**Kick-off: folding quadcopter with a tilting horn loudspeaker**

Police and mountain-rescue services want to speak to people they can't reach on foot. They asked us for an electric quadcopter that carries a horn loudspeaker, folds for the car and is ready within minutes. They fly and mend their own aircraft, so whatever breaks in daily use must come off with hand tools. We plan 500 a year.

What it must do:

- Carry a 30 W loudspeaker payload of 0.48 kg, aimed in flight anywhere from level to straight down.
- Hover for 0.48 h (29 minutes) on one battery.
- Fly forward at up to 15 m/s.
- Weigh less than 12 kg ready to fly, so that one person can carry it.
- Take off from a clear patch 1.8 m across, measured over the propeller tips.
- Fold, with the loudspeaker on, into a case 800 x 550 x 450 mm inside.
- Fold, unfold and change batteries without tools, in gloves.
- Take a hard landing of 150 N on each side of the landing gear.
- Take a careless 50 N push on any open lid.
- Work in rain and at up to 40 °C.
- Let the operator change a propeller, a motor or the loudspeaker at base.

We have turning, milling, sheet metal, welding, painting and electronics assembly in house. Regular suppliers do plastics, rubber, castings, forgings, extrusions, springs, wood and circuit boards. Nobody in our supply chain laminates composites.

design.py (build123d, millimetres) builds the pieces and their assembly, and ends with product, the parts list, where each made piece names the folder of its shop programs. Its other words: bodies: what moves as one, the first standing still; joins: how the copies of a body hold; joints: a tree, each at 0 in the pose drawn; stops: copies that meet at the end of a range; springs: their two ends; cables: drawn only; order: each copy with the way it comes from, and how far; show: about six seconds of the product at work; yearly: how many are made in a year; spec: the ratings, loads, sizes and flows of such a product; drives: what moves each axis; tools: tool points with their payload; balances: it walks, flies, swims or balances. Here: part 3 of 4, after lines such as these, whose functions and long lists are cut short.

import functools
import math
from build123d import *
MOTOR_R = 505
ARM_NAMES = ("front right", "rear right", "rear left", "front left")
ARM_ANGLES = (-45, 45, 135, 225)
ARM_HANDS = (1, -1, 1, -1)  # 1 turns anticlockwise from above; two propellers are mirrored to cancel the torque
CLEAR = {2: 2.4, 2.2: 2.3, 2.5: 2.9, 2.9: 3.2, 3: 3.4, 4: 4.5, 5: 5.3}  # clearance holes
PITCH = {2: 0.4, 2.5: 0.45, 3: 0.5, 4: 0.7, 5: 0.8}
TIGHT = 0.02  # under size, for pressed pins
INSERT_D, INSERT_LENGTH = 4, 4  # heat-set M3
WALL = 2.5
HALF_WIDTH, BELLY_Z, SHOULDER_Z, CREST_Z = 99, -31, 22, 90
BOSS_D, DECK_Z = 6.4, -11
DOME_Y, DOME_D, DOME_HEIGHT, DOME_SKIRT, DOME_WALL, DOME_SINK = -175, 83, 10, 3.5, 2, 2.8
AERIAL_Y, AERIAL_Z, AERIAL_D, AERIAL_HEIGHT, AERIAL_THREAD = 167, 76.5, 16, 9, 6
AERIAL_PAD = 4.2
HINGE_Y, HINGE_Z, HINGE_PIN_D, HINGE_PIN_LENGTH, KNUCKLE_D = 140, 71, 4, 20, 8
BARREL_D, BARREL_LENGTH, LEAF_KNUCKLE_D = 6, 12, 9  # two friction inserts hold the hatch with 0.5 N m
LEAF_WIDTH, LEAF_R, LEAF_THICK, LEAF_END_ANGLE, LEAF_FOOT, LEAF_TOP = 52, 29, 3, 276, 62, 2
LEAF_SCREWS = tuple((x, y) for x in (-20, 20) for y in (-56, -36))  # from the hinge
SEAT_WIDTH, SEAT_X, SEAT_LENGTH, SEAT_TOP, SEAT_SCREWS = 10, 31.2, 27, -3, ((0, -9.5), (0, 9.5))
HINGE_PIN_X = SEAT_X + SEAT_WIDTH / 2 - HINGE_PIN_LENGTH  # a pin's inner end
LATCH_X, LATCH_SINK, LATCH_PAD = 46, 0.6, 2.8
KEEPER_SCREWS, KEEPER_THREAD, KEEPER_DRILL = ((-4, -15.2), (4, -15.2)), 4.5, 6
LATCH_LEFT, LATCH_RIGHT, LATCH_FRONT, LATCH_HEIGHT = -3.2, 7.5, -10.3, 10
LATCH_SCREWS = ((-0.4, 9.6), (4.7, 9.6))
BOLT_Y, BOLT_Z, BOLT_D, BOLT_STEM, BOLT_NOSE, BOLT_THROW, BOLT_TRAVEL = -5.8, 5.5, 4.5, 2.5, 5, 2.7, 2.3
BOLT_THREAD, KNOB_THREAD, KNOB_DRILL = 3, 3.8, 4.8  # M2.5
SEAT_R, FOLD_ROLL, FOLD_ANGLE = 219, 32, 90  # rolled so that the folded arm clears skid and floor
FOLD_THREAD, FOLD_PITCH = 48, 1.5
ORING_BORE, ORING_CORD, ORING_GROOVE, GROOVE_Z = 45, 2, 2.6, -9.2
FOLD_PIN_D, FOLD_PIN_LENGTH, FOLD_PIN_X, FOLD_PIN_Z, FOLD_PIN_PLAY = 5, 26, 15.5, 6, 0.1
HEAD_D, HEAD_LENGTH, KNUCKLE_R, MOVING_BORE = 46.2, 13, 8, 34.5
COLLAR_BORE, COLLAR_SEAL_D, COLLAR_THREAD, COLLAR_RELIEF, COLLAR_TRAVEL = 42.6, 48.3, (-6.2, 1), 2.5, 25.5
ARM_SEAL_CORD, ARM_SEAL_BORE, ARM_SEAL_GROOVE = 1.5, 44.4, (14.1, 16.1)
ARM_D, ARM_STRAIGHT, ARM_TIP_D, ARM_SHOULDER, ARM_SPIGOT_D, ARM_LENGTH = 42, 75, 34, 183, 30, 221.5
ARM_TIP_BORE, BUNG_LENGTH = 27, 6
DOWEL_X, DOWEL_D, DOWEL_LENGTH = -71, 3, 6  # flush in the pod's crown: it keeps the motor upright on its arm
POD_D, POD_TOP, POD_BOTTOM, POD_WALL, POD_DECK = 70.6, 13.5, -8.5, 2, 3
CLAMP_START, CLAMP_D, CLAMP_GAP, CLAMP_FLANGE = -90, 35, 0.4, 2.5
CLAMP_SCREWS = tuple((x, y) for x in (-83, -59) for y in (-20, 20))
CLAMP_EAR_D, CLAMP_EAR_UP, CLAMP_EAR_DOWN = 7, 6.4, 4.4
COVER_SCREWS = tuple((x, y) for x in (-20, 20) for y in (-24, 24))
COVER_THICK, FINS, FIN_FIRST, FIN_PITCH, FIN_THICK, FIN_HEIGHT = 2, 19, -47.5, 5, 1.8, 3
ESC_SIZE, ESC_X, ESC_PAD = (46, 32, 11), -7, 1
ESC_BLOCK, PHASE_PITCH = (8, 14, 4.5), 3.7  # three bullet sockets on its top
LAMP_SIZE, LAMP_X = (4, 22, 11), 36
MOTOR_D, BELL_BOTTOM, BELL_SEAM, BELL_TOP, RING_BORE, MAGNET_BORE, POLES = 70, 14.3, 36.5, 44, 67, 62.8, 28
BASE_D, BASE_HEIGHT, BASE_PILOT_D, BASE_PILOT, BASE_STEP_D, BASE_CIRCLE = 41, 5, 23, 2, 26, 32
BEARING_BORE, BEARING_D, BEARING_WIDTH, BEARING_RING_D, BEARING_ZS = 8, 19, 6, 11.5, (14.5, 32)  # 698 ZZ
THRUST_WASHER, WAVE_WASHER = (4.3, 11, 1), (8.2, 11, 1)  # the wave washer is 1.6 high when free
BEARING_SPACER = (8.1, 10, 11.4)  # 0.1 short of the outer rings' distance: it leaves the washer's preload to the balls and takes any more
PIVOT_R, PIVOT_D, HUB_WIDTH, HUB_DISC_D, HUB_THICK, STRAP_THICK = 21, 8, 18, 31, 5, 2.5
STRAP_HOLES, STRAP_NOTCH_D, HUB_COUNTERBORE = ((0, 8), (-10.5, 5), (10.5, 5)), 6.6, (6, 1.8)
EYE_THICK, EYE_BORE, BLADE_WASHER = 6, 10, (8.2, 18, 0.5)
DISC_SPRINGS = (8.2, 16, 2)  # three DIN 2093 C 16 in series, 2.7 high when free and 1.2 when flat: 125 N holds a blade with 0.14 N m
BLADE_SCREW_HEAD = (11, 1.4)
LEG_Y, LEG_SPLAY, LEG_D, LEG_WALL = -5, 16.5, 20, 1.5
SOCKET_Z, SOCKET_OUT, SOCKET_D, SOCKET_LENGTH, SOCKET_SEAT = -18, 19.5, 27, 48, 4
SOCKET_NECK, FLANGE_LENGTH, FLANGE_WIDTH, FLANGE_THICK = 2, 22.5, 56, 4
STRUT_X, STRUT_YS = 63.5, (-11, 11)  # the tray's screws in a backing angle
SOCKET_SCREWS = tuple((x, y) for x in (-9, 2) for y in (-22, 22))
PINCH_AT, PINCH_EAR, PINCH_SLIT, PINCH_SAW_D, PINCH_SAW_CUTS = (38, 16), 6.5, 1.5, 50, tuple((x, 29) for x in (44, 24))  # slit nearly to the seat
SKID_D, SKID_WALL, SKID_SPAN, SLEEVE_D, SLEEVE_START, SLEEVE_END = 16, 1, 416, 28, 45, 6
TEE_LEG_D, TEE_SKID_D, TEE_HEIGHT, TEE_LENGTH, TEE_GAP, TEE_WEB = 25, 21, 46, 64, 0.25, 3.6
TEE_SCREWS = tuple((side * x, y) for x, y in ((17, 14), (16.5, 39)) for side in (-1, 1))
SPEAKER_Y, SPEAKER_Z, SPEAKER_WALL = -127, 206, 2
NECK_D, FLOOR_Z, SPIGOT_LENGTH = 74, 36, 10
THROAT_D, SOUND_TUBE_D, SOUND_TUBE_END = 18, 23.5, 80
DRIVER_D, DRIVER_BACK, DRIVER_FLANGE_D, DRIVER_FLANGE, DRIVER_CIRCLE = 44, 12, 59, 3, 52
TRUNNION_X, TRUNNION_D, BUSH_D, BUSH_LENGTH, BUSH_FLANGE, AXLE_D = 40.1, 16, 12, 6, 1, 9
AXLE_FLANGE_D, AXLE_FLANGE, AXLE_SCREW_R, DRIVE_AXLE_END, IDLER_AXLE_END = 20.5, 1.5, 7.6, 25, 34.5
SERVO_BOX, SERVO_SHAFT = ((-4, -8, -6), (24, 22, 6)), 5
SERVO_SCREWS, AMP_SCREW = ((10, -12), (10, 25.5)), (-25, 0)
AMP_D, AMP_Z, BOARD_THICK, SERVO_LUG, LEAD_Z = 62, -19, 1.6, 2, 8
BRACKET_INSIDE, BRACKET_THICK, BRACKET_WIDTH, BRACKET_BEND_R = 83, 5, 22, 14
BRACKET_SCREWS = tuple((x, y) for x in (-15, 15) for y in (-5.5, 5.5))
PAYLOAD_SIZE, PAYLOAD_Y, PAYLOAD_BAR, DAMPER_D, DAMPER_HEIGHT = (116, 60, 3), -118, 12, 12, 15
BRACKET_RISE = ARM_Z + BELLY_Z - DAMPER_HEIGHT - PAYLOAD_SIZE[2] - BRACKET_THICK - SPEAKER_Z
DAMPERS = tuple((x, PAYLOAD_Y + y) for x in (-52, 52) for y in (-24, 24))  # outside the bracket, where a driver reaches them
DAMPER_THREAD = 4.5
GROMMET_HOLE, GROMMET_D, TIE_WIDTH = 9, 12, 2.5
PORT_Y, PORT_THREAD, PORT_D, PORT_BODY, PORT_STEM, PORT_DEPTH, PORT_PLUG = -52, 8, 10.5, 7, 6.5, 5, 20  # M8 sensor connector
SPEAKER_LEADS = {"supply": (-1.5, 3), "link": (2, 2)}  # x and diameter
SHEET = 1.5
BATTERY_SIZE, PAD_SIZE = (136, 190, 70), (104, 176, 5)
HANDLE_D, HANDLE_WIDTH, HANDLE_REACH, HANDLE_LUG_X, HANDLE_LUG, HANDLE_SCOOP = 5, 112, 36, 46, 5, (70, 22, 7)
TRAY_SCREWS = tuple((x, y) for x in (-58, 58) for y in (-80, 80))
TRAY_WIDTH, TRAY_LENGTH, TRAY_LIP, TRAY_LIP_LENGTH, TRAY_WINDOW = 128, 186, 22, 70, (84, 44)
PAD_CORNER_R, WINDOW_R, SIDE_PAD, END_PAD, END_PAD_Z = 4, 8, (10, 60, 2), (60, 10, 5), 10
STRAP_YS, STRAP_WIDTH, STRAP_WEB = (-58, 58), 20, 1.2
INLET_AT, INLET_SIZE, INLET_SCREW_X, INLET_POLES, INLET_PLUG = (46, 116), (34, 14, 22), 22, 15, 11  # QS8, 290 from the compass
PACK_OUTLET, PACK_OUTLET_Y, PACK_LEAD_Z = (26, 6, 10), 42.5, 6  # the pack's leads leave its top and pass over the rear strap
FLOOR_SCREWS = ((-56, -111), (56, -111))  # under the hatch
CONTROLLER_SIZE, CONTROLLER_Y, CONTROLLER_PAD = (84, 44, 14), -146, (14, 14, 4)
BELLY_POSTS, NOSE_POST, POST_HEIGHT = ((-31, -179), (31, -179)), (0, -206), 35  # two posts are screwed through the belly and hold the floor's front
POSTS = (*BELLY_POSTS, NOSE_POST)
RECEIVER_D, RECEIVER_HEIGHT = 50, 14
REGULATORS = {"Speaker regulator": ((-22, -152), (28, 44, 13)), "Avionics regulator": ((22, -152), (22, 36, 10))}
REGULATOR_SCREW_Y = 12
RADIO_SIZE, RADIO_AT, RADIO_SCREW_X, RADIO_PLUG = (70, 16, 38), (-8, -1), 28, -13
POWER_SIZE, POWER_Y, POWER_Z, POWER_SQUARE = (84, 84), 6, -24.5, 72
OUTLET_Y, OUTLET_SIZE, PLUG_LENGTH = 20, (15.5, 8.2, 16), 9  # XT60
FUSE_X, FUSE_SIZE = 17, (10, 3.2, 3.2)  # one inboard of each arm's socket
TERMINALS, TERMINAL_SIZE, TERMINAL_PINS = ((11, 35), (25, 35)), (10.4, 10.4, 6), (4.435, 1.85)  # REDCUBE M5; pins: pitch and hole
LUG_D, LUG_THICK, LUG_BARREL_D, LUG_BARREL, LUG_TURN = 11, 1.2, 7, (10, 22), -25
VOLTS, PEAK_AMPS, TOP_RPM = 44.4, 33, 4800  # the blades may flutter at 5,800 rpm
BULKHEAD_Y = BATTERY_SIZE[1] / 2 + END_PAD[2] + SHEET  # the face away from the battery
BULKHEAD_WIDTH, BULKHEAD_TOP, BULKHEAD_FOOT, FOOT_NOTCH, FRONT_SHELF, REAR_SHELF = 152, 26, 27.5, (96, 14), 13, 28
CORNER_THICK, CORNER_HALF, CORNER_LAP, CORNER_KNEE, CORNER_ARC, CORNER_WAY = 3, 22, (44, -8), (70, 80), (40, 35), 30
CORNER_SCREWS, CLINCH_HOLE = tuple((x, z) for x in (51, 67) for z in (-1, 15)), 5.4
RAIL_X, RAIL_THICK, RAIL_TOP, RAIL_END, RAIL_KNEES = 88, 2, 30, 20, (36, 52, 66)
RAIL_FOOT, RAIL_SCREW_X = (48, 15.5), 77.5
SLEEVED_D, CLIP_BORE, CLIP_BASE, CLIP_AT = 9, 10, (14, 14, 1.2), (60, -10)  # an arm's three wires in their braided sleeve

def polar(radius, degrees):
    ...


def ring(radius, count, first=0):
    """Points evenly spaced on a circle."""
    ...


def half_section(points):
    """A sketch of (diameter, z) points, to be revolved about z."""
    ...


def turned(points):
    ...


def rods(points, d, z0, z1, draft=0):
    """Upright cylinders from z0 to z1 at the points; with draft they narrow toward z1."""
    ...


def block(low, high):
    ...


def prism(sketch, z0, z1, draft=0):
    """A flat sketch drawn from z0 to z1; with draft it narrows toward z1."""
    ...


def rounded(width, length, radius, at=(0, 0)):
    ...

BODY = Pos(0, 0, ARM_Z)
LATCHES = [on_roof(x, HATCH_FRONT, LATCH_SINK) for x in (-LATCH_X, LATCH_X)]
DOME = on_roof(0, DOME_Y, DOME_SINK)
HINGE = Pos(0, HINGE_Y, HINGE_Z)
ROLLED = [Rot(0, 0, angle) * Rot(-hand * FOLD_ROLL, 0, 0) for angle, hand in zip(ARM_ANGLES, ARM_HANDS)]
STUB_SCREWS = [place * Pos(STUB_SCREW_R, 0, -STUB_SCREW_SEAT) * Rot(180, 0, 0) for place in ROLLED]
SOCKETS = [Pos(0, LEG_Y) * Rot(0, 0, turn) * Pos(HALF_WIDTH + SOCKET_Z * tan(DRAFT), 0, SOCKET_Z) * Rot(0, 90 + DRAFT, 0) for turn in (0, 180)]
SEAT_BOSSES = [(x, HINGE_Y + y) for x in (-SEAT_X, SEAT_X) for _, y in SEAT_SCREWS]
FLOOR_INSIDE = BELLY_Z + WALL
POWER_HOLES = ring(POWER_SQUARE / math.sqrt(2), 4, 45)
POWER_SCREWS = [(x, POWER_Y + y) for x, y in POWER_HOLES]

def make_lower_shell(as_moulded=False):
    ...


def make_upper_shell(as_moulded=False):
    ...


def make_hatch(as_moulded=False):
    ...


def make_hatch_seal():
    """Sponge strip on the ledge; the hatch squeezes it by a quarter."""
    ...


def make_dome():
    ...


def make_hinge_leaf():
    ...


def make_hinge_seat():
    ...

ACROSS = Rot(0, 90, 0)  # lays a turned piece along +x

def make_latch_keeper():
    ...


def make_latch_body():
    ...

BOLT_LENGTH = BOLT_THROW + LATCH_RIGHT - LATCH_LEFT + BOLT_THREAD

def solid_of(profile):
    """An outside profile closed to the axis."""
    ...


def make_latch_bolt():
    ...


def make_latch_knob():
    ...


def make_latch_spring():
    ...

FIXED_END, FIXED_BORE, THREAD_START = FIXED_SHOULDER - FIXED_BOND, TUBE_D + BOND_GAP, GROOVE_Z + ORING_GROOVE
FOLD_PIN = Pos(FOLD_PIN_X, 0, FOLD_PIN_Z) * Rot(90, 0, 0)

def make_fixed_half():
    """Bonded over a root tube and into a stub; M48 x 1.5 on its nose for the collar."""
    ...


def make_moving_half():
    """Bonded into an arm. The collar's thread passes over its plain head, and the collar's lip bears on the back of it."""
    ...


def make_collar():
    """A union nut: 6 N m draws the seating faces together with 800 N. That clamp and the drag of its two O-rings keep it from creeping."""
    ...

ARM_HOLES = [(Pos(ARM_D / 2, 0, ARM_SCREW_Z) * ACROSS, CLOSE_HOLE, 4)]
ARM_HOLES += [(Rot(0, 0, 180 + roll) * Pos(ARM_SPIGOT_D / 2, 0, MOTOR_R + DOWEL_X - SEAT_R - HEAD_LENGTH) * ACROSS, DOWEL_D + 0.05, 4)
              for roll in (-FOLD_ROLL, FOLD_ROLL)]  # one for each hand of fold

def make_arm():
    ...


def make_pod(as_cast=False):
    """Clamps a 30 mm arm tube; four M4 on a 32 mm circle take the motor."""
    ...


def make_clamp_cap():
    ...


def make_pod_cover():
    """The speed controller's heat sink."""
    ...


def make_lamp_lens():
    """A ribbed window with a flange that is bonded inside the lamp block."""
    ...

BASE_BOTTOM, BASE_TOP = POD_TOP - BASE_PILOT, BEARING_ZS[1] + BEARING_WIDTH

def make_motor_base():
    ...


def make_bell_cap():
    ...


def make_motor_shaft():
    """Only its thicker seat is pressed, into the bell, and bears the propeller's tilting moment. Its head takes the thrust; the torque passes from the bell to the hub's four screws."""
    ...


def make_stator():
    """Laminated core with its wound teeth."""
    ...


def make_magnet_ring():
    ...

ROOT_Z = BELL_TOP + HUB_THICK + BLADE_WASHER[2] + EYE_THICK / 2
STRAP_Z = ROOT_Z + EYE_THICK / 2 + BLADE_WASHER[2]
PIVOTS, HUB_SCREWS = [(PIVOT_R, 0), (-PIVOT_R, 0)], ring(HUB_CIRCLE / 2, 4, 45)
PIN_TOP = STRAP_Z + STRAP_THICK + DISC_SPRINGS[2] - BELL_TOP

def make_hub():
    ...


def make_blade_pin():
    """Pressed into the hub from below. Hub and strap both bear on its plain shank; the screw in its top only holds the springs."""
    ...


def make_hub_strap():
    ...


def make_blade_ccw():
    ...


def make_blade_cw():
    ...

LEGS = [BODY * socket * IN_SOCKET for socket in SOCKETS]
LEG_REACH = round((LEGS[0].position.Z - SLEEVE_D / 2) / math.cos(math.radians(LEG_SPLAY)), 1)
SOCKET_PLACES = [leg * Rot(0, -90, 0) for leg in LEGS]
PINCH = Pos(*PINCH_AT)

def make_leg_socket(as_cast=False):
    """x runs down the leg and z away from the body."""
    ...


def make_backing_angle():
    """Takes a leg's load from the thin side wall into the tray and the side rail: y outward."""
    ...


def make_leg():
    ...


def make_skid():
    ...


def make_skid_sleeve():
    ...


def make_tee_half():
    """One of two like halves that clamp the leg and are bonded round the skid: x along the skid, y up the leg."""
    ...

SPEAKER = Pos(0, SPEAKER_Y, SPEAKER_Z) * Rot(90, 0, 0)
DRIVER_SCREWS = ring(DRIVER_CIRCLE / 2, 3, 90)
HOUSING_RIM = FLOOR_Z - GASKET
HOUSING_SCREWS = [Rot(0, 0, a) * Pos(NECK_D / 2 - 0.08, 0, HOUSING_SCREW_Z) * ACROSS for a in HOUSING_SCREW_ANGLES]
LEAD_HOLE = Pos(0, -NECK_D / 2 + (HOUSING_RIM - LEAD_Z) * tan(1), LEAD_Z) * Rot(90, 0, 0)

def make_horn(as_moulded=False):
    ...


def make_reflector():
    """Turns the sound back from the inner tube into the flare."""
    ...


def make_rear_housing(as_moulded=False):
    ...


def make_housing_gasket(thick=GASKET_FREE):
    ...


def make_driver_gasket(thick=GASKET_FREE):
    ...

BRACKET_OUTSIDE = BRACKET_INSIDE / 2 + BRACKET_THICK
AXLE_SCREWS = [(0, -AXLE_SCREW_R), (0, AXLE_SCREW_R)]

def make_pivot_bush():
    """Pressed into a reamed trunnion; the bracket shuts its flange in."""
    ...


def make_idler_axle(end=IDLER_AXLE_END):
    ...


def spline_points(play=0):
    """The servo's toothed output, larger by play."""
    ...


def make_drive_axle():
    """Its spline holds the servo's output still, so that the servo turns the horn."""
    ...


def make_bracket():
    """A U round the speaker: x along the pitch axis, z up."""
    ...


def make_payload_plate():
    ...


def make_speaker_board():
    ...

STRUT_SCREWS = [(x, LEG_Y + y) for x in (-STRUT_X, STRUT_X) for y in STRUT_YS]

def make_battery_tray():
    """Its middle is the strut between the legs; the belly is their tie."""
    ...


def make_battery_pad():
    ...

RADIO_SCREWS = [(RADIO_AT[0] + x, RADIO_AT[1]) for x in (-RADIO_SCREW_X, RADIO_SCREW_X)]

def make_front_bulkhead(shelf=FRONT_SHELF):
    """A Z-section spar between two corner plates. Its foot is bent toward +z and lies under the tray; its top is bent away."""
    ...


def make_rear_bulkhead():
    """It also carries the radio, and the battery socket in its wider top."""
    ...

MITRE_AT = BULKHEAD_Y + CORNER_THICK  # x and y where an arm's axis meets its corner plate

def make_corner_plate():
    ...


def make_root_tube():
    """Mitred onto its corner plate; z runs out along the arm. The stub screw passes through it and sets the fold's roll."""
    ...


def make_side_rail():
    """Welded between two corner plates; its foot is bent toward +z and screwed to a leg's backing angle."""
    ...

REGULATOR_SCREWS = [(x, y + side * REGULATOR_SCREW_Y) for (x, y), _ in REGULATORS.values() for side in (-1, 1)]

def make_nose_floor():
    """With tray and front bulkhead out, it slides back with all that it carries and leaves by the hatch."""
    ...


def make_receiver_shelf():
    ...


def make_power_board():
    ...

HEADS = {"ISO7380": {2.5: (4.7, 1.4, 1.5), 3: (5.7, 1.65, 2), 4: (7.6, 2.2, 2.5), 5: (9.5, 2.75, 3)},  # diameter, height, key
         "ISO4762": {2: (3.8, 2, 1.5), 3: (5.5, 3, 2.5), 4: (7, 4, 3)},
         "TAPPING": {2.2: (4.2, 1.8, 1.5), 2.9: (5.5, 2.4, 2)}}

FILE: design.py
def make_ring(bore, outside, length):
    with BuildPart() as part:
        with BuildSketch():
            Circle(outside / 2)
            Circle(bore / 2, mode=Mode.SUBTRACT)
        extrude(amount=length)
    return part.part


def keyed(profile, key, top, depth):
    """A turned screw with a hexagon socket in its head."""
    with BuildPart() as part:
        revolve(half_section(solid_of(profile)), Axis.Z)
        with BuildSketch(Plane.XY.offset(top)):
            RegularPolygon(key / 2, 6, major_radius=False)
        extrude(amount=-depth, mode=Mode.SUBTRACT)
    return part.part


@functools.cache
def make_screw(name):
    kind, size = name.split()
    d, length = map(float, size.lstrip("M").split("x"))
    head, height, key = HEADS[kind][d]
    crown = {"ISO7380": [(head, 0.15 * height), (0.8 * head, 0.65 * height), (0.5 * head, height)],
             "ISO4762": [(head, 0.9 * height), (0.9 * head, height)], "TAPPING": [(head, 0.55 * height), (0.66 * head, height)]}[kind]
    tip = [(0.2 * d, -length), (d, 0.8 * d - length)] if kind == "TAPPING" else [(0.78 * d, -length), (d, 0.12 * d - length)]
    return keyed([*tip, (d, 0), (head, 0), *crown], key, height, 0.6 * height)


def make_blade_screw():
    head, height = BLADE_SCREW_HEAD
    return keyed([(3.2, -6), (4, -5.6), (4, 0), (head, 0), (head, height - 0.6), (head - 2, height)], 2.5, height, 2)


def make_clinch_nut():
    return turned([(4, 2), (7.9, 2), (7.9, 0), (CLINCH_HOLE, 0), (CLINCH_HOLE, -0.9), (4, -0.9)])


def make_lock_nut():
    with BuildPart() as part:
        with BuildSketch():
            RegularPolygon(5.5 / 2, 6, major_radius=False)
        extrude(amount=2.4)
        add(turned([(0, 2.4), (5.2, 2.4), (4.4, 4), (0, 4)]))
        Hole(3 / 2)
    return part.part


def make_hex(across, bore, length):
    with BuildPart() as part:
        with BuildSketch():
            RegularPolygon(across / 2, 6, major_radius=False)
            Circle(bore / 2, mode=Mode.SUBTRACT)
        extrude(amount=length)
    return part.part


def make_insert():
    return turned([(3, 0), (INSERT_D, 0), (INSERT_D, -INSERT_LENGTH), (3, -INSERT_LENGTH)])


def make_dowel(d, length):
    return turned(solid_of([(0.8 * d, 0), (d, 0.1 * d), (d, length - 0.1 * d), (0.8 * d, length)]))


def make_o_ring(bore, cord):
    with BuildPart() as part:
        Torus((bore + cord) / 2, cord / 2)
    return part.part


def make_unit(size, radius=2, holes=(), sockets=()):
    """A cased unit standing on z = 0, with M3 holes in its top and sockets (x, y, z, width) sunk into its sides."""
    with BuildPart() as part:
        extrude(rounded(*size[:2], radius), amount=size[2])
        if holes:
            with Locations([(x, y, size[2]) for x, y in holes]):
                Hole(3 / 2, 6)
        for x, y, z, width in sockets:
            on_end = abs(x) == size[0] / 2
            with Locations((x, y, z)):
                Box(3 if on_end else width, width if on_end else 3, 4.5, mode=Mode.SUBTRACT)
    return part.part


def make_battery():
    with BuildPart() as part:
        Box(*BATTERY_SIZE, align=(Align.CENTER, Align.CENTER, Align.MIN))
        fillet(part.edges().filter_by(Axis.Y), 4)
        top = BATTERY_SIZE[2]
        add(prism(rounded(*HANDLE_SCOOP[:2], 6, (0, -HANDLE_REACH)), top - HANDLE_SCOOP[2], top), mode=Mode.SUBTRACT)  # for a finger under the handle
        add(prism(rounded(*PACK_OUTLET[:2], 2, (INLET_AT[0], PACK_OUTLET_Y)), top, top + PACK_OUTLET[2]))
        for x in (-HANDLE_LUG_X, HANDLE_LUG_X):
            with Locations(Pos(x, 0, top + HANDLE_D / 2) * ACROSS):
                Cylinder(HANDLE_D, HANDLE_LUG)
                Cylinder(HANDLE_D / 2 + 0.1, HANDLE_LUG, mode=Mode.SUBTRACT)
    return part.part


def make_battery_handle():
    """A bail that lies flat on the pack and swings up about x, over the pack's centre of mass."""
    half = [(HANDLE_LUG_X - HANDLE_LUG / 2 - 1, 0), (HANDLE_WIDTH / 2, 0), (HANDLE_WIDTH / 2, -HANDLE_REACH)]
    with BuildPart() as part:
        with BuildLine() as path:
            FilletPolyline(*half, *[(-x, y) for x, y in half[::-1]], radius=HANDLE_D + 1)
        with BuildSketch(Plane.YZ.offset(half[0][0])):
            Circle(HANDLE_D / 2)
        sweep(path=path.line)
    return part.part


def make_battery_strap():
    """As it lies round battery and tray: y up, z across the webbing."""
    height = SHEET + PAD_SIZE[2] + BATTERY_SIZE[2]
    with BuildPart() as part:
        with BuildSketch():
            with Locations((0, height / 2)):
                RectangleRounded(BATTERY_SIZE[0] + 2 * STRAP_WEB, height + 2 * STRAP_WEB, 4 + STRAP_WEB)
                RectangleRounded(BATTERY_SIZE[0], height, 4, mode=Mode.SUBTRACT)
        extrude(amount=STRAP_WIDTH / 2, both=True)
        with Locations((BATTERY_SIZE[0] / 3, height + STRAP_WEB - 0.1)):
            Box(24, 1.5, STRAP_WIDTH + 4, align=(Align.CENTER, Align.MIN, Align.CENTER))
    return part.part


def make_socket(size, ears=0):
    """A keyed two-pole socket that opens along +z; with ears it hangs in a panel at z = 0."""
    with BuildPart() as part:
        extrude(key_outline(size, 0), amount=-size[2])
        if ears:
            with BuildSketch():
                SlotCenterToCenter(2 * ears, size[1])
                with GridLocations(2 * ears, 0, 2, 1):
                    Circle(CLEAR[3] / 2, mode=Mode.SUBTRACT)
            extrude(amount=2.5)
        extrude(Pos(0, 0, -7) * key_outline(size, 1), amount=12, mode=Mode.SUBTRACT)
    return part.part


def key_outline(size, inset):
    with BuildSketch() as sketch:
        Rectangle(size[0] - 2 * inset, size[1] - 2 * inset)
        chamfer(sketch.vertices().group_by(Axis.X)[-1], size[1] / 4 - inset * 0.6)
    return sketch.sketch


def make_plug(size, face=0, length=PLUG_LENGTH):
    with BuildPart() as part:
        extrude(Pos(0, 0, -7) * key_outline(size, 1 - TIGHT), amount=7 + face)
        extrude(Pos(0, 0, face) * key_outline(size, 0), amount=length)
    return part.part


def make_terminal():
    with BuildPart() as part:
        extrude(rounded(*TERMINAL_SIZE[:2], 0.5), amount=TERMINAL_SIZE[2])
        Hole(5 / 2)  # M5
    return part.part


def make_lug():
    """A crimped ring lug; its barrel points to +y and hangs under the ring."""
    start, end = LUG_BARREL
    with BuildPart() as part:
        with BuildSketch():
            Circle(LUG_D / 2)
            Rectangle(LUG_BARREL_D, start + 2, align=(Align.CENTER, Align.MIN))
            Circle(CLEAR[5] / 2, mode=Mode.SUBTRACT)
        extrude(amount=LUG_THICK)
        add(Pos(0, 0, LUG_THICK - LUG_BARREL_D / 2 - 0.2) * Rot(-90, 0, 0) * rods([(0, 0)], LUG_BARREL_D, start, end)[0])
    return part.part


def make_payload_socket():
    """Its stem passes up through the belly at z = 0."""
    return turned([(0, PORT_STEM), (PORT_THREAD, PORT_STEM), (PORT_THREAD, 0), (PORT_D, 0), (PORT_D, -PORT_BODY), (PORT_THREAD, -PORT_BODY),
                   (PORT_THREAD, PORT_DEPTH + 1 - PORT_BODY), (0, PORT_DEPTH + 1 - PORT_BODY)])


def make_payload_plug():
    return turned(solid_of([(PORT_THREAD, PORT_DEPTH), (PORT_THREAD, 0), (PORT_D, 0), (PORT_D, 4 - PORT_PLUG), (PORT_D - 2, -PORT_PLUG)]))


def make_cable_clip():
    """It stands on z = 0 and holds an arm's harness along x."""
    with BuildPart() as part:
        extrude(rounded(*CLIP_BASE[:2], 1), amount=CLIP_BASE[2])
        add(Pos(-3, 0, CLIP_BASE[2] + CLIP_BORE / 2) * ACROSS * make_ring(CLIP_BORE, CLIP_BORE + 2, 6))
    return part.part


ARM_WIRES = ((3.5, "red", 2.2, -1.5), (3.5, "black", -2.2, -1.5), (2, "white", 0, 2.5))  # diameter, colour, across and up in the bundle


def make_arm_bung():
    """Keeps water from the pod out of the arm, and holds the wires' outer end."""
    with BuildPart() as part:
        Cylinder(ARM_TIP_BORE / 2 + 0.15, BUNG_LENGTH, align=(Align.CENTER, Align.CENTER, Align.MAX))
        for d, _, across, up in ARM_WIRES:
            with Locations((-up, across)):
                Hole(d / 2)
    return part.part


def make_grommet(wall):
    """A closed grommet that the speaker's two leads pierce; its groove takes the wall from z = 0 downward."""
    with BuildPart() as part:
        revolve(half_section(solid_of([(GROMMET_D - 1, 1.5), (GROMMET_D, 0), (GROMMET_HOLE + 0.3, 0), (GROMMET_HOLE + 0.3, -wall),
                                       (GROMMET_D, -wall), (GROMMET_D - 1, -wall - 1.5)])), Axis.Z)
        for x, d in SPEAKER_LEADS.values():
            with Locations((x, 0)):
                Hole(d / 2)
    return part.part


def make_cable_tie():
    """Drawn tight round the speaker's leads, it bears on a grommet when they are pulled."""
    width, depth = 6, SPEAKER_LEADS["supply"][1]
    with BuildPart() as part:
        with BuildSketch():
            SlotOverall(width + 2, depth + 2)
            with Locations((width / 2, 0)):
                Rectangle(4, 4.4, align=(Align.MIN, Align.CENTER))
            SlotOverall(width, depth, mode=Mode.SUBTRACT)
        extrude(amount=TIE_WIDTH)
    return part.part


def make_damper():
    """Rubber bobbin with an M3 steel insert in each end."""
    with BuildPart() as part:
        waist = [(DAMPER_D, 0), (DAMPER_D, 2), (DAMPER_D - 3, 5), (DAMPER_D - 3, DAMPER_HEIGHT - 5), (DAMPER_D, DAMPER_HEIGHT - 2), (DAMPER_D, DAMPER_HEIGHT)]
        revolve(half_section(solid_of(waist)), Axis.Z)
        with Locations(Pos(0, 0, DAMPER_HEIGHT), Rot(180, 0, 0)):
            Hole(3 / 2, DAMPER_THREAD)
    return part.part


def make_aerial():
    with BuildPart() as part:
        Cylinder(AERIAL_D / 2, AERIAL_HEIGHT, align=(Align.CENTER, Align.CENTER, Align.MIN))
        fillet(part.edges().sort_by(Axis.Z)[-1], 6)
        Cylinder(AERIAL_THREAD / 2, AERIAL_PAD + 5, align=(Align.CENTER, Align.CENTER, Align.MAX))
    return part.part


def make_receiver():
    with BuildPart() as part:
        Cylinder(RECEIVER_D / 2, RECEIVER_HEIGHT, align=(Align.CENTER, Align.CENTER, Align.MIN))
        fillet(part.edges().sort_by(Axis.Z)[-1], 5)
    return part.part


def make_compression_driver():
    with BuildPart() as part:
        back = HOUSING_RIM - DRIVER_FLANGE
        revolve(half_section([(0, DRIVER_BACK), (DRIVER_D - 4, DRIVER_BACK), (DRIVER_D, DRIVER_BACK + 2), (DRIVER_D, back), (DRIVER_FLANGE_D, back),
                              (DRIVER_FLANGE_D, HOUSING_RIM), (THROAT_D, HOUSING_RIM), (THROAT_D - 4, back - 5), (0, back - 2)]), Axis.Z)
        with Locations(DRIVER_SCREWS):
            Hole(CLEAR[2.9] / 2)
    return part.part


def make_servo_case():
    low, high = SERVO_BOX
    with BuildPart() as part:
        add(block(low, high))
        chamfer(part.edges().filter_by(Axis.X), 1)
        with BuildSketch(Plane.XY.offset(low[2])):
            SlotCenterPoint(((SERVO_SCREWS[0][0]), (SERVO_SCREWS[0][1] + SERVO_SCREWS[1][1]) / 2), SERVO_SCREWS[1], 7)
            with Locations(SERVO_SCREWS):
                Circle(CLEAR[2.9] / 2, mode=Mode.SUBTRACT)
        extrude(amount=SERVO_LUG)
        add(ACROSS * rods([(0, 0)], 6.1, high[0] - 6, high[0] + 1)[0], mode=Mode.SUBTRACT)
    return part.part


def make_servo_output():
    face = SERVO_BOX[1][0]
    with BuildPart() as part:
        add(rods([(0, 0)], 6, face - 6, DRIVE_AXLE_END - 0.2))
        with BuildSketch(Plane.XY.offset(face)):
            Polygon(*spline_points(), align=None)
        extrude(amount=SERVO_SHAFT)
    return part.part


# ---------------------------------------------------------------- Places

FLIP = Rot(180, 0, 0)
FOLDS = [BODY * rolled * Pos(SEAT_R, 0, 0) * ACROSS for rolled in ROLLED]
ARMS = [fold * Pos(0, 0, HEAD_LENGTH) for fold in FOLDS]
PODS = [BODY * Rot(0, 0, angle) * Pos(MOTOR_R, 0, 0) for angle in ARM_ANGLES]
ROTORS = [pod * Rot(0, 0, 90) for pod in PODS]
BLADES = [[rotor * Rot(0, 0, turn) * Pos(PIVOT_R, 0, ROOT_Z) for turn in (0, 180)] for rotor in ROTORS]
ALL_BLADES = [blade for pair in BLADES for blade in pair]
CATCHES = [BODY * latch for latch in LATCHES]
BOLTS = [catch * Pos(LATCH_LEFT - BOLT_THROW, BOLT_Y, BOLT_Z) * ACROSS for catch in CATCHES]
TEES = [leg * Pos(0, 0, LEG_REACH) * Rot(0, 0, 90) * Rot(-90, 0, 0) for leg in LEGS]  # z of each points outward
AXLES = [SPEAKER * Rot(0, turn, 0) for turn in (90, -90)]
BRACKET = Pos(0, SPEAKER_Y, SPEAKER_Z)
PAYLOAD = Pos(0, 0, SPEAKER_Z + BRACKET_RISE + BRACKET_THICK)
DECK = BODY * Pos(0, 0, DECK_Z)
DECK_TOP = DECK * Pos(0, 0, SHEET)
SHELF = DECK_TOP * Pos(0, 0, POST_HEIGHT)
SIDES = [BODY * Rot(0, 0, turn) for turn in (0, 180)]
BULKHEADS = [side * Pos(0, BULKHEAD_Y) * Rot(90, 0, 0) for side in SIDES[::-1]]  # z of each points to the battery
RAILS = [side * Plane((RAIL_X, 0, 0), x_dir=(0, -1, 0), z_dir=(-1, 0, 0)).location for side in SIDES]
CORNERS = [side * Pos(0, y) * Rot(90, 0, 0) for side in SIDES for y in (-BULKHEAD_Y, MITRE_AT)]
CLIPS = [rail * Pos(side * CLIP_AT[0], CLIP_AT[1], RAIL_THICK) for rail in RAILS for side in (1, -1)]
RADIO = BULKHEADS[1] * Pos(*RADIO_AT, -RADIO_SIZE[1])
POWER = BODY * Pos(0, POWER_Y, POWER_Z)
INLET = BODY * Pos(*INLET_AT, BULKHEAD_TOP)
LUGS = [POWER * Pos(x, y, BOARD_THICK + TERMINAL_SIZE[2]) * Rot(0, 0, LUG_TURN) for x, y in TERMINALS]
PORT = BODY * Pos(0, PORT_Y, BELLY_Z)
BATTERY = DECK_TOP * Pos(0, 0, PAD_SIZE[2])
HANDLE = BATTERY * Pos(0, 0, BATTERY_SIZE[2] + HANDLE_D / 2)
BUNG_X = SEAT_R + HEAD_LENGTH + ARM_LENGTH - 0.5 - MOTOR_R
ARM_SIDES = [(math.copysign(1, x), math.copysign(1, y)) for x, y in (polar(1, angle) for angle in ARM_ANGLES)]
ROOT_TUBES = [BODY * Plane((sx * MITRE_AT, sy * MITRE_AT, 0), x_dir=(-sx, sy, 0), z_dir=(sx, sy, 0)).location for sx, sy in ARM_SIDES]
CORNER_BOLTS = [BODY * Pos(sx * x, sy * (BULKHEAD_Y - SHEET), z) * Rot(90 * sy, 0, 0) for sx, sy in ARM_SIDES for x, z in CORNER_SCREWS]
OUTLETS = [POWER * Pos(sx * POWER_SIZE[0] / 2, sy * OUTLET_Y, BOARD_THICK + OUTLET_SIZE[1] / 2) * Rot(0, 0, 90 * sx) * Rot(90, 0, 0) for sx, sy in ARM_SIDES]
CONTROLLER_PADS = [(x, CONTROLLER_Y + y) for x in (-34, 34) for y in (-14, 14)]
CONTROLLER_PLUG_Z = DECK_Z + SHEET + CONTROLLER_PAD[2] + CONTROLLER_SIZE[2] / 2
SERVO_SPACER = SERVO_BOX[0][2] - AMP_Z - BOARD_THICK


def over(places, points, z=0, turn=Location()):
    """A place at each point of each given place."""
    return [place * Pos(x, y, z) * turn for place in places for x, y in points]


def make_flight_controller():
    half_x, half_y, z = CONTROLLER_SIZE[0] / 2, CONTROLLER_SIZE[1] / 2, CONTROLLER_SIZE[2] / 2
    return make_unit(CONTROLLER_SIZE, 4, sockets=[(half_x, 0, z, 9), (8, -half_y, z, 9), *[(x, half_y, z, 9) for x in (-32, -12, 0)]])


def make_regulator(name):
    size = REGULATORS[name][1]
    return make_unit(size, holes=[(0, -REGULATOR_SCREW_Y), (0, REGULATOR_SCREW_Y)])


def make_radio():
    width, depth, height = RADIO_SIZE
    return make_unit((width, height, depth), 3, [(-RADIO_SCREW_X, 0), (RADIO_SCREW_X, 0)], [(-width / 2, RADIO_PLUG, depth / 2, 8)])


def make_speed_controller():
    with BuildPart() as part:
        add(make_unit(ESC_SIZE))
        add(Pos((ESC_BLOCK[0] - ESC_SIZE[0]) / 2, 0, ESC_SIZE[2]) * make_unit(ESC_BLOCK, 1))
    return part.part


def make_thermal_pad():
    return make_unit((*ESC_SIZE[:2], ESC_PAD))


def make_lamp():
    return make_unit(LAMP_SIZE, 1)


def make_arm_fuse():
    return make_unit(FUSE_SIZE, 0.5)


def make_side_pad():
    return make_unit(SIDE_PAD, 1)


def make_end_pad():
    return make_unit(END_PAD, 1)


def make_damping_pad():
    return make_unit(CONTROLLER_PAD)


if __name__ == "__main__":
    fixed_half, moving_half, collar, arm = make_fixed_half(), make_moving_half(), make_collar(), make_arm()
    pod, clamp_cap, pod_cover, lamp_lens = make_pod(), make_clamp_cap(), make_pod_cover(), make_lamp_lens()
    motor_base, bell_cap, motor_shaft, stator, magnet_ring = make_motor_base(), make_bell_cap(), make_motor_shaft(), make_stator(), make_magnet_ring()
    hub, hub_strap, blade_ccw, blade_cw, blade_screw = make_hub(), make_hub_strap(), make_blade_ccw(), make_blade_cw(), make_blade_screw()
    blade_pin, side_rail, corner_plate, root_tube = make_blade_pin(), make_side_rail(), make_corner_plate(), make_root_tube()
    leg_socket, tee_half, skid_sleeve = make_leg_socket(), make_tee_half(), make_skid_sleeve()
    assembly = Compound(children=[
        BODY * make_lower_shell(),  # Lower shell-1
        BODY * make_upper_shell(),  # Upper shell-1
        BODY * DOME * make_dome(),  # Dome-1
        BODY * Pos(0, AERIAL_Y, AERIAL_Z) * make_aerial(),  # Aerial-1
        BODY * Pos(0, AERIAL_Y, AERIAL_Z - AERIAL_PAD) * FLIP * make_hex(8, AERIAL_THREAD, 2),  # Aerial nut-1
        BODY * make_hatch(),  # Hatch-1
        BODY * make_hatch_seal(),  # Hatch seal-1
        BODY * HINGE * make_hinge_leaf(),  # Hinge leaf-1
        *[BODY * HINGE * Pos(x, 0) * make_hinge_seat() for x in (-SEAT_X, SEAT_X)],  # Hinge seat
        *[BODY * HINGE * Rot(0, turn, 0) * Pos(0, 0, HINGE_PIN_X) * make_dowel(HINGE_PIN_D, HINGE_PIN_LENGTH) for turn in (-90, 90)],  # Hinge pin
        *[BODY * HINGE * Rot(0, turn, 0) * Pos(0, 0, LEAF_WIDTH / 2 - BARREL_LENGTH) * make_ring(HINGE_PIN_D, BARREL_D - 0.08, BARREL_LENGTH) for turn in (-90, 90)],  # Hinge barrel
        *[p * make_screw("TAPPING 2.9x9.5") for p in over([BODY * HINGE], LEAF_SCREWS, LEAF_TOP - LEAF_THICK, FLIP)],  # Leaf screw
        *[p * make_screw("TAPPING 2.9x9.5") for p in over([BODY], SEAT_BOSSES, HINGE_Z + SEAT_TOP - LEAF_THICK, FLIP)],  # Seat screw
        *[p * make_latch_keeper() for p in CATCHES],  # Latch keeper
        *[p * make_screw("ISO4762 M2x6") for p in over(CATCHES, KEEPER_SCREWS, -LATCH_PAD, FLIP)],  # Keeper screw
        *[p * make_latch_body() for p in CATCHES],  # Latch body
        *[p * make_screw("ISO4762 M2x6") for p in over(CATCHES, LATCH_SCREWS, -LATCH_PAD, FLIP)],  # Latch screw
        *[p * make_latch_bolt() for p in BOLTS],  # Latch bolt
        *[p * Pos(0, 0, BOLT_NOSE) * make_latch_spring() for p in BOLTS],  # Latch spring
        *[p * Pos(0, 0, BOLT_THROW + LATCH_RIGHT - LATCH_LEFT) * make_latch_knob() for p in BOLTS],  # Latch knob
        *[p * side_rail for p in RAILS],  # Side rail
        *[p * corner_plate for p in CORNERS],  # Corner plate
        *[p * root_tube for p in ROOT_TUBES],  # Root tube
        *[p * Pos(0, 0, -SHEET - CORNER_THICK) * FLIP * make_clinch_nut() for p in CORNER_BOLTS],  # Corner nut
        *[p * make_screw("ISO7380 M4x8") for p in CORNER_BOLTS],  # Corner screw
        *[DECK * Pos(x, LEG_Y + y, RAIL_THICK) * make_screw("ISO7380 M4x6") for x in (RAIL_SCREW_X, -RAIL_SCREW_X) for y in STRUT_YS],  # Rail screw
        *[p * make_cable_clip() for p in CLIPS],  # Cable clip
        *[p * fixed_half for p in FOLDS],  # Fixed half
        *[BODY * p * make_screw("ISO7380 M3x8") for p in STUB_SCREWS],  # Stub screw
        *[p * Pos(0, 0, GROOVE_Z + ORING_GROOVE / 2) * make_o_ring(ORING_BORE, ORING_CORD) for p in FOLDS],  # Collar seal
        *[p * moving_half for p in FOLDS],  # Moving half
        *[p * FOLD_PIN * Pos(0, 0, -FOLD_PIN_LENGTH / 2) * make_dowel(FOLD_PIN_D, FOLD_PIN_LENGTH) for p in FOLDS],  # Fold pin
        *[p * collar for p in FOLDS],  # Collar
        *[p * arm for p in ARMS],  # Arm
        *[p * Pos(0, 0, sum(ARM_SEAL_GROOVE) / 2) * make_o_ring(ARM_D, ARM_SEAL_CORD) for p in FOLDS],  # Arm seal
        *[p * ARM_HOLES[0][0] * make_screw("ISO7380 M3x6") for p in ARMS],  # Arm screw
        *[p * Pos(BUNG_X, 0) * ACROSS * make_arm_bung() for p in PODS],  # Arm bung
        *[p * pod for p in PODS],  # Pod
        *[p * Pos(DOWEL_X, 0, CLAMP_D / 2 - DOWEL_LENGTH) * make_dowel(DOWEL_D, DOWEL_LENGTH) for p in PODS],  # Pod dowel
        *[p * clamp_cap for p in PODS],  # Clamp cap
        *[p * make_screw("ISO4762 M3x10") for p in over(PODS, CLAMP_SCREWS, -CLAMP_EAR_DOWN, FLIP)],  # Clamp screw
        *[p * pod_cover for p in PODS],  # Pod cover
        *[p * make_screw("ISO7380 M3x8") for p in over(PODS, COVER_SCREWS, POD_BOTTOM - COVER_THICK, FLIP)],  # Cover screw
        *[p * Pos(ESC_X, 0, POD_BOTTOM) * make_thermal_pad() for p in PODS],  # Thermal pad
        *[p * Pos(ESC_X, 0, POD_BOTTOM + ESC_PAD) * make_speed_controller() for p in PODS],  # Speed controller
        *[p * Pos(LAMP_X, 0, POD_BOTTOM) * make_lamp() for p in PODS],  # Lamp
        *[p * lamp_lens for p in PODS],  # Lamp lens
        *[p * motor_base for p in PODS],  # Motor base
        *[p * make_screw("ISO7380 M4x8") for p in over(PODS, ring(BASE_CIRCLE / 2, 4, 45), POD_TOP - POD_DECK, FLIP)],  # Motor screw
        *[p * stator for p in PODS],  # Stator
        *[p * Pos(0, 0, z) * make_ring(BEARING_RING_D + 0.1, BEARING_D, BEARING_WIDTH) for p in PODS for z in BEARING_ZS],  # Bearing outer ring
        *[p * Pos(0, 0, z) * make_ring(BEARING_BORE, BEARING_RING_D, BEARING_WIDTH) for p in PODS for z in BEARING_ZS],  # Bearing inner ring
        *[p * Pos(0, 0, BEARING_ZS[0] + BEARING_WIDTH) * make_ring(*BEARING_SPACER) for p in ROTORS],  # Bearing spacer
        *[p * magnet_ring for p in ROTORS],  # Magnet ring
        *[p * bell_cap for p in ROTORS],  # Bell cap
        *[p * motor_shaft for p in ROTORS],  # Motor shaft
        *[p * Pos(0, 0, BASE_TOP) * make_ring(*WAVE_WASHER) for p in ROTORS],  # Wave washer
        *[p * Pos(0, 0, BEARING_ZS[0]) * FLIP * make_ring(*THRUST_WASHER) for p in ROTORS],  # Thrust washer
        *[p * Pos(0, 0, BEARING_ZS[0] - THRUST_WASHER[2]) * FLIP * make_screw("ISO7380 M4x8") for p in ROTORS],  # Shaft screw
        *[p * Pos(0, 0, BELL_TOP) * hub for p in ROTORS],  # Hub

        *[p * make_screw("ISO7380 M3x8") for p in over(ROTORS, HUB_SCREWS, BELL_TOP + HUB_THICK - HUB_COUNTERBORE[1])],  # Hub screw
        *[p * blade_pin for p in over(ROTORS, PIVOTS, BELL_TOP)],  # Blade pin
        *[p * blade_ccw for pair, hand in zip(BLADES, ARM_HANDS) if hand > 0 for p in pair],  # Blade CCW
        *[p * blade_cw for pair, hand in zip(BLADES, ARM_HANDS) if hand < 0 for p in pair],  # Blade CW
        *[p * Pos(0, 0, -EYE_THICK / 2) * make_ring(PIVOT_D, EYE_BORE + 0.04, EYE_THICK) for p in ALL_BLADES],  # Blade bush
        *[p * Pos(0, 0, z) * make_ring(*BLADE_WASHER) for p in ALL_BLADES for z in (-EYE_THICK / 2 - BLADE_WASHER[2], EYE_THICK / 2)],  # Blade washer
        *[p * Pos(0, 0, STRAP_Z) * hub_strap for p in ROTORS],  # Hub strap
        *[p * make_ring(*DISC_SPRINGS) for p in over(ROTORS, PIVOTS, STRAP_Z + STRAP_THICK)],  # Blade spring
        *[p * blade_screw for p in over(ROTORS, PIVOTS, BELL_TOP + PIN_TOP)],  # Blade screw
        *[p * leg_socket for p in SOCKET_PLACES],  # Leg socket
        *[BODY * Pos(0, LEG_Y) * Rot(0, 0, turn) * make_backing_angle() for turn in (-90, 90)],  # Backing angle
        *[BODY * p * make_screw("ISO7380 M4x12") for p in over(SOCKETS, SOCKET_SCREWS, FLANGE_THICK)],  # Socket screw
        *[p * PINCH * Pos(0, 0, PINCH_EAR) * make_screw("ISO7380 M4x12") for p in SOCKET_PLACES],  # Pinch screw
        *[p * Pos(0, 0, SOCKET_SEAT) * make_leg() for p in LEGS],  # Leg
        *[p * Rot(0, turn, 0) * tee_half for p in TEES for turn in (0, 180)],  # Tee half
        *[p * make_screw("ISO7380 M3x12") for p in over(TEES, TEE_SCREWS, -TEE_WEB, FLIP)],  # Tee screw
        *[p * make_lock_nut() for p in over(TEES, TEE_SCREWS, TEE_WEB)],  # Tee nut
        *[p * Pos(SLEEVE_END - SKID_SPAN / 2, 0) * ACROSS * make_skid() for p in TEES],  # Skid
        *[p * Rot(0, turn, 0) * Pos(0, 0, SLEEVE_START) * skid_sleeve for p in TEES for turn in (90, -90)],  # Skid sleeve
        SPEAKER * make_horn(),  # Horn-1
        SPEAKER * make_reflector(),  # Reflector-1
        SPEAKER * Pos(0, 0, FLOOR_Z) * FLIP * Rot(0, 0, 180) * make_driver_gasket(),  # Driver gasket-1
        SPEAKER * make_compression_driver(),  # Compression driver-1
        *[p * make_screw("TAPPING 2.9x13") for p in over([SPEAKER], DRIVER_SCREWS, HOUSING_RIM - DRIVER_FLANGE, FLIP)],  # Driver screw
        SPEAKER * Pos(0, 0, FLOOR_Z) * FLIP * make_housing_gasket(),  # Housing gasket-1
        SPEAKER * make_rear_housing(),  # Rear housing-1
        *[SPEAKER * p * make_screw("TAPPING 2.2x6.5") for p in HOUSING_SCREWS],  # Housing screw
        SPEAKER * LEAD_HOLE * make_grommet(SPEAKER_WALL),  # Speaker grommet-1
        SPEAKER * Pos(0, 0, AMP_Z) * make_speaker_board(),  # Speaker board-1
        SPEAKER * Pos(*AMP_SCREW, AMP_Z + BOARD_THICK) * make_screw("TAPPING 2.9x9.5"),  # Speaker board screw-1
        *[p * make_ring(CLEAR[2.9], 6, SERVO_SPACER) for p in over([SPEAKER], SERVO_SCREWS, AMP_Z + BOARD_THICK)],  # Servo spacer
        SPEAKER * make_servo_case(),  # Servo case-1
        AXLES[0] * make_servo_output(),  # Servo output-1
        *[p * make_screw("TAPPING 2.9x22") for p in over([SPEAKER], SERVO_SCREWS, SERVO_BOX[0][2] + SERVO_LUG)],  # Servo screw
        *[p * Pos(0, 0, TRUNNION_X) * make_pivot_bush() for p in AXLES],  # Pivot bush
        AXLES[0] * make_drive_axle(),  # Drive axle-1
        AXLES[1] * make_idler_axle(),  # Idler axle-1
        *[p * make_screw("ISO7380 M2.5x6") for p in over(AXLES, AXLE_SCREWS, BRACKET_OUTSIDE + AXLE_FLANGE)],  # Axle screw
        BRACKET * make_bracket(),  # Bracket-1
        PAYLOAD * make_payload_plate(),  # Payload plate-1
        *[p * make_screw("ISO7380 M3x8") for p in over([PAYLOAD * Pos(0, SPEAKER_Y)], BRACKET_SCREWS, PAYLOAD_SIZE[2])],  # Bracket screw
        *[p * make_damper() for p in over([PAYLOAD], DAMPERS, PAYLOAD_SIZE[2])],  # Damper
        *[p * make_screw("ISO7380 M3x6") for p in over([BODY], DAMPERS, FLOOR_INSIDE)],  # Damper screw
        *[p * make_screw("ISO7380 M3x6") for p in over([PAYLOAD], DAMPERS, 0, FLIP)],  # Payload screw
        PORT * make_payload_socket(),  # Payload socket-1
        PORT * Pos(0, 0, WALL) * make_hex(10, PORT_THREAD, 2.5),  # Payload nut-1
        PORT * Pos(0, 0, -PORT_BODY) * make_payload_plug(),  # Payload plug-1
        SPEAKER * LEAD_HOLE * Pos(0, 0, -SPEAKER_WALL - 1.5 - TIE_WIDTH) * make_cable_tie(),  # Cable tie-1
        *[p * make_insert() for p in over([POWER], POWER_HOLES)],  # Board insert
        POWER * make_power_board(),  # Power board-1
        *[p * make_screw("ISO7380 M3x6") for p in over([BODY], POWER_SCREWS, POWER_Z + BOARD_THICK)],  # Power board screw
        *[p * make_socket(OUTLET_SIZE) for p in OUTLETS],  # Arm socket
        *[p * make_plug(OUTLET_SIZE) for p in OUTLETS],  # Arm plug
        *[POWER * Pos(sx * FUSE_X, sy * OUTLET_Y, BOARD_THICK) * make_arm_fuse() for sx, sy in ARM_SIDES],  # Arm fuse
        *[p * make_terminal() for p in over([POWER], TERMINALS, BOARD_THICK)],  # Main terminal
        *[p * make_lug() for p in LUGS],  # Main lug
        *[p * Pos(0, 0, LUG_THICK) * make_screw("ISO7380 M5x6") for p in LUGS],  # Lug screw
        BULKHEADS[0] * make_front_bulkhead(),  # Front bulkhead-1
        INLET * make_socket(INLET_SIZE, INLET_SCREW_X),  # Battery socket-1
        INLET * make_plug(INLET_SIZE, 2.5, INLET_PLUG),  # Battery plug-1
        *[INLET * Pos(x, 0, 2.5) * make_screw("ISO7380 M3x10") for x in (-INLET_SCREW_X, INLET_SCREW_X)],  # Inlet screw
        *[INLET * Pos(x, 0, -SHEET) * FLIP * make_lock_nut() for x in (-INLET_SCREW_X, INLET_SCREW_X)],  # Inlet nut
        BULKHEADS[1] * make_rear_bulkhead(),  # Rear bulkhead-1
        RADIO * make_radio(),  # Radio-1
        *[p * make_screw("ISO7380 M3x6") for p in over(BULKHEADS[1:], RADIO_SCREWS, SHEET)],  # Radio screw
        DECK * make_battery_tray(),  # Battery tray-1
        *[p * make_screw("TAPPING 2.9x9.5") for p in over([DECK_TOP], TRAY_SCREWS)],  # Tray screw
        *[p * make_screw("ISO7380 M4x6") for p in over([DECK_TOP], STRUT_SCREWS)],  # Strut screw
        DECK_TOP * make_battery_pad(),  # Battery pad-1
        *[DECK * Rot(0, 0, turn) * Pos(BATTERY_SIZE[0] / 2, 0, TRAY_LIP - SIDE_PAD[0] / 2 - 1) * ACROSS * make_side_pad() for turn in (0, 180)],  # Side pad
        *[p * Pos(0, END_PAD_Z, SHEET) * make_end_pad() for p in BULKHEADS],  # End pad
        BATTERY * make_battery(),  # Battery-1
        HANDLE * make_battery_handle(),  # Battery handle-1
        *[DECK * Pos(0, y) * Rot(90, 0, 0) * make_battery_strap() for y in STRAP_YS],  # Battery strap
        DECK * make_nose_floor(),  # Nose floor-1
        *[p * make_screw("TAPPING 2.9x9.5") for p in over([DECK_TOP], FLOOR_SCREWS)],  # Floor screw
        *[DECK * Pos(*at, -size[2]) * make_regulator("Speaker regulator") for at, size in [REGULATORS["Speaker regulator"]]],  # Speaker regulator
        *[DECK * Pos(*at, -size[2]) * make_regulator("Avionics regulator") for at, size in [REGULATORS["Avionics regulator"]]],  # Avionics regulator
        *[p * make_screw("ISO7380 M3x6") for p in over([DECK_TOP], REGULATOR_SCREWS)],  # Regulator screw
        *[p * make_damping_pad() for p in over([DECK_TOP], CONTROLLER_PADS)],  # Damping pad
        DECK_TOP * Pos(0, CONTROLLER_Y, CONTROLLER_PAD[2]) * make_flight_controller(),  # Flight controller-1
        *[p * make_hex(5.5, 3, POST_HEIGHT) for p in over([DECK_TOP], POSTS)],  # Post
        DECK * Pos(*NOSE_POST) * FLIP * make_screw("ISO7380 M3x8"),  # Post screw-1
        *[p * make_screw("ISO7380 M3x30") for p in over([BODY], BELLY_POSTS, BELLY_Z, FLIP)],  # Belly screw
        SHELF * make_receiver_shelf(),  # Receiver shelf-1
        *[p * make_screw("ISO7380 M3x8") for p in over([SHELF], POSTS, SHEET)],  # Shelf screw
        SHELF * Pos(0, DOME_Y, SHEET) * make_receiver(),  # Satellite receiver-1
    ])


# ---------------------------------------------------------------- Product

UP, DOWN, FORE, AFT = [0, 0, 1], [0, 0, -1], [0, -1, 0], [0, 1, 0]


def at(place, x=0, y=0, z=0):
    return [round(v, 3) for v in (place * Pos(x, y, z)).position]


def way(place, x=0, y=0, z=1):
    return [round(v, 5) for v in ((place * Pos(x, y, z)).position - place.position).normalized()]


def some(piece, count=1, k=0):
    """The k-th set of count copies of a piece."""
    return [f"{piece}-{k * count + i + 1}" for i in range(count)]


def each(k, *pieces):
    """The k-th copy of each piece; (piece, count) for a set of them."""
    return [name for piece in pieces for name in (some(piece, 1, k) if isinstance(piece, str) else some(*piece, k))]


def blades(k):
    return some("Blade CCW" if ARM_HANDS[k] > 0 else "Blade CW", 2, k // 2)


def blades_in(k):
    """Both blades of a rotor laid back along its arm."""
    return {f"{ARM_NAMES[k]} blade {i}": 80 * ARM_HANDS[k] * side for i, side in ((1, 1), (2, -1))}


def put(copies, side=None, travel=30, **more):
    copies = [copies] if isinstance(copies, str) else copies
    return {"put": copies, "from": side, "travel": travel, **more} if side else {"put": copies, **more}


def group(name, *steps):
    return {"group": name, "steps": list(steps)}


def made(name, material, finish, **more):
    return {name: {"folder": name.lower().replace(" ", "_"), "material": material, "finish": finish, **more}}


def standard(size, *names, finish="blackened steel"):
    return {name: {"bought": size, "finish": finish} for name in names}


def unit(name, bought, finish, material, grams, **more):
    return {name: {"bought": bought, "finish": finish, "material": material, "grams": grams, **more}}


def thread(d, start, end, male=False, pitch=None):
    return {"male": male, "d": d, "pitch": pitch or PITCH[d], "from": list(start), "to": list(end)}


def tapped_top(points, top):
    return [thread(3, (x, y, top), (x, y, top - 6)) for x, y in points]


NYLON, ALLOY, HARD_ALLOY, SHEET_ALLOY, CASTING = "PA6-GF30", "aluminium 6061-T6", "aluminium 7075-T6", "aluminium 5052-H32", "aluminium A380"
WHITE, POWDER, PLASTIC = "#f4f4f4 paint", "#161616 paint", "#141414 plastic"
BLACK, RED = "#161616 anodised aluminium", "#8c1216 anodised aluminium"
SERVO = "flat servo 12 mm, metal gears 250:1, potentiometer, 7.4 V 1.2 A, 1.2 N m"
MOTOR = "frameless outrunner motor 6215, 24 slots 28 poles, 170 rpm/V, 44.4 V 1300 W"
PACK = "hard-case lithium polymer battery pack 12S 44.4 V 16 Ah with folding handle, protection board, 150 A fuse and thermistor"
ESC = (f"potted brushless speed controller, field-oriented, 14S 60 A, governed to {TOP_RPM} rpm and {PEAK_AMPS} A of supply current, "
       "with bullet sockets and lamp output")
HINGE_INSERT = "friction torque hinge insert 6 x 12, knurled, with a 4 mm pin, 0.25 N m"

PIECES = {
    **made("Lower shell", NYLON, WHITE), **made("Upper shell", NYLON, WHITE), **made("Hatch", NYLON, WHITE), **made("Dome", "ASA", "#f4f4f4 plastic"),
    **made("Hinge leaf", ALLOY, "aluminium"), **made("Hinge seat", ALLOY, "aluminium"),
    **made("Latch keeper", ALLOY, RED), **made("Latch body", ALLOY, RED),
    **made("Latch bolt", "stainless steel 303", "stainless steel", threads=[thread(2.5, (0, 0, BOLT_LENGTH), (0, 0, BOLT_LENGTH - BOLT_THREAD), True)]),
    **made("Latch knob", ALLOY, RED, threads=[thread(2.5, (0, 0, 0), (0, 0, KNOB_THREAD))]), **made("Latch spring", "stainless steel 304", "stainless steel"),
    **made("Side rail", SHEET_ALLOY, "aluminium"), **made("Corner plate", SHEET_ALLOY, "aluminium"), **made("Root tube", ALLOY, "aluminium"),
    **made("Fixed half", HARD_ALLOY, BLACK, threads=[thread(FOLD_THREAD, (0, 0, 0), (0, 0, THREAD_START), True, FOLD_PITCH)]),
    **made("Moving half", HARD_ALLOY, BLACK),
    **made("Collar", ALLOY, BLACK, threads=[thread(FOLD_THREAD, *[(0, 0, z) for z in COLLAR_THREAD], False, FOLD_PITCH)]),
    **made("Arm", ALLOY, WHITE), **made("Pod", CASTING, POWDER), **made("Clamp cap", CASTING, POWDER), **made("Pod cover", CASTING, POWDER),
    **made("Lamp lens", "PC", "#2a2a2c plastic"), **made("Motor base", ALLOY, BLACK), **made("Bell cap", ALLOY, BLACK),
    **made("Motor shaft", "stainless steel 303", "stainless steel"), **made("Hub", HARD_ALLOY, BLACK), **made("Hub strap", HARD_ALLOY, BLACK),
    **made("Blade CCW", NYLON, "#6e6e70 plastic"), **made("Blade CW", NYLON, "#6e6e70 plastic"),
    **made("Blade pin", "stainless steel 303", "stainless steel"),
    **made("Leg socket", CASTING, POWDER), **made("Backing angle", ALLOY, "aluminium"), **made("Leg", HARD_ALLOY, BLACK), **made("Skid", HARD_ALLOY, BLACK),
    **made("Tee half", NYLON, PLASTIC), **made("Skid sleeve", "foam", "#222222 foam"),
    **made("Horn", "PC-ABS", PLASTIC), **made("Reflector", "PC-ABS", PLASTIC), **made("Rear housing", "PC-ABS", PLASTIC),
    **made("Driver gasket", "foam", "#222222 foam"), **made("Housing gasket", "foam", "#222222 foam"),  # closed-cell EPDM sponge
    **made("Pivot bush", "acetal (POM)", PLASTIC), **made("Drive axle", HARD_ALLOY, BLACK), **made("Idler axle", HARD_ALLOY, BLACK),
    **made("Bracket", SHEET_ALLOY, BLACK), **made("Payload plate", SHEET_ALLOY, BLACK),
    **made("Speaker board", "FR4", "green"), **made("Power board", "FR4", "green"),
    **made("Battery tray", SHEET_ALLOY, "aluminium"), **made("Battery pad", "foam", "#222222 foam"), **made("Front bulkhead", SHEET_ALLOY, "aluminium"),
    **made("Rear bulkhead", SHEET_ALLOY, "aluminium"), **made("Nose floor", SHEET_ALLOY, "aluminium"), **made("Receiver shelf", SHEET_ALLOY, "aluminium"),
    **standard("ISO4762 M2x6", "Keeper screw", "Latch screw"), **standard("ISO4762 M3x10", "Clamp screw"), **standard("ISO7380 M2.5x6", "Axle screw"),
    **standard("ISO7380 M3x6", "Arm screw", "Radio screw", "Regulator screw", "Damper screw", "Payload screw", "Power board screw", finish="stainless steel"),
    **standard("ISO7380 M3x30", "Belly screw", finish="stainless steel"), **standard("INSERT M3x4", "Board insert", finish="brass"),
    **standard("ISO7380 M3x8", "Cover screw", "Bracket screw", "Post screw", "Shelf screw", "Hub screw"),
    **standard("ISO7380 M3x8", "Stub screw", finish="stainless steel"), **standard("ISO7380 M5x6", "Lug screw", finish="stainless steel"),
    **standard("CLINCH M4", "Corner nut", finish="zinc steel"),
    **standard("ISO7380 M3x10", "Inlet screw"), **standard("ISO7380 M3x12", "Tee screw"), **standard("ISO10511 M3", "Tee nut", "Inlet nut"),
    **standard("ISO7380 M4x8", "Motor screw", "Shaft screw", "Corner screw"), **standard("ISO7380 M4x6", "Strut screw", "Rail screw"),
    **standard("ISO7380 M4x12", "Pinch screw", "Socket screw"),
    **standard("TAPPING 2.2x6.5", "Housing screw"),
    **standard("TAPPING 2.9x9.5", "Leaf screw", "Seat screw", "Tray screw", "Floor screw", "Speaker board screw"),
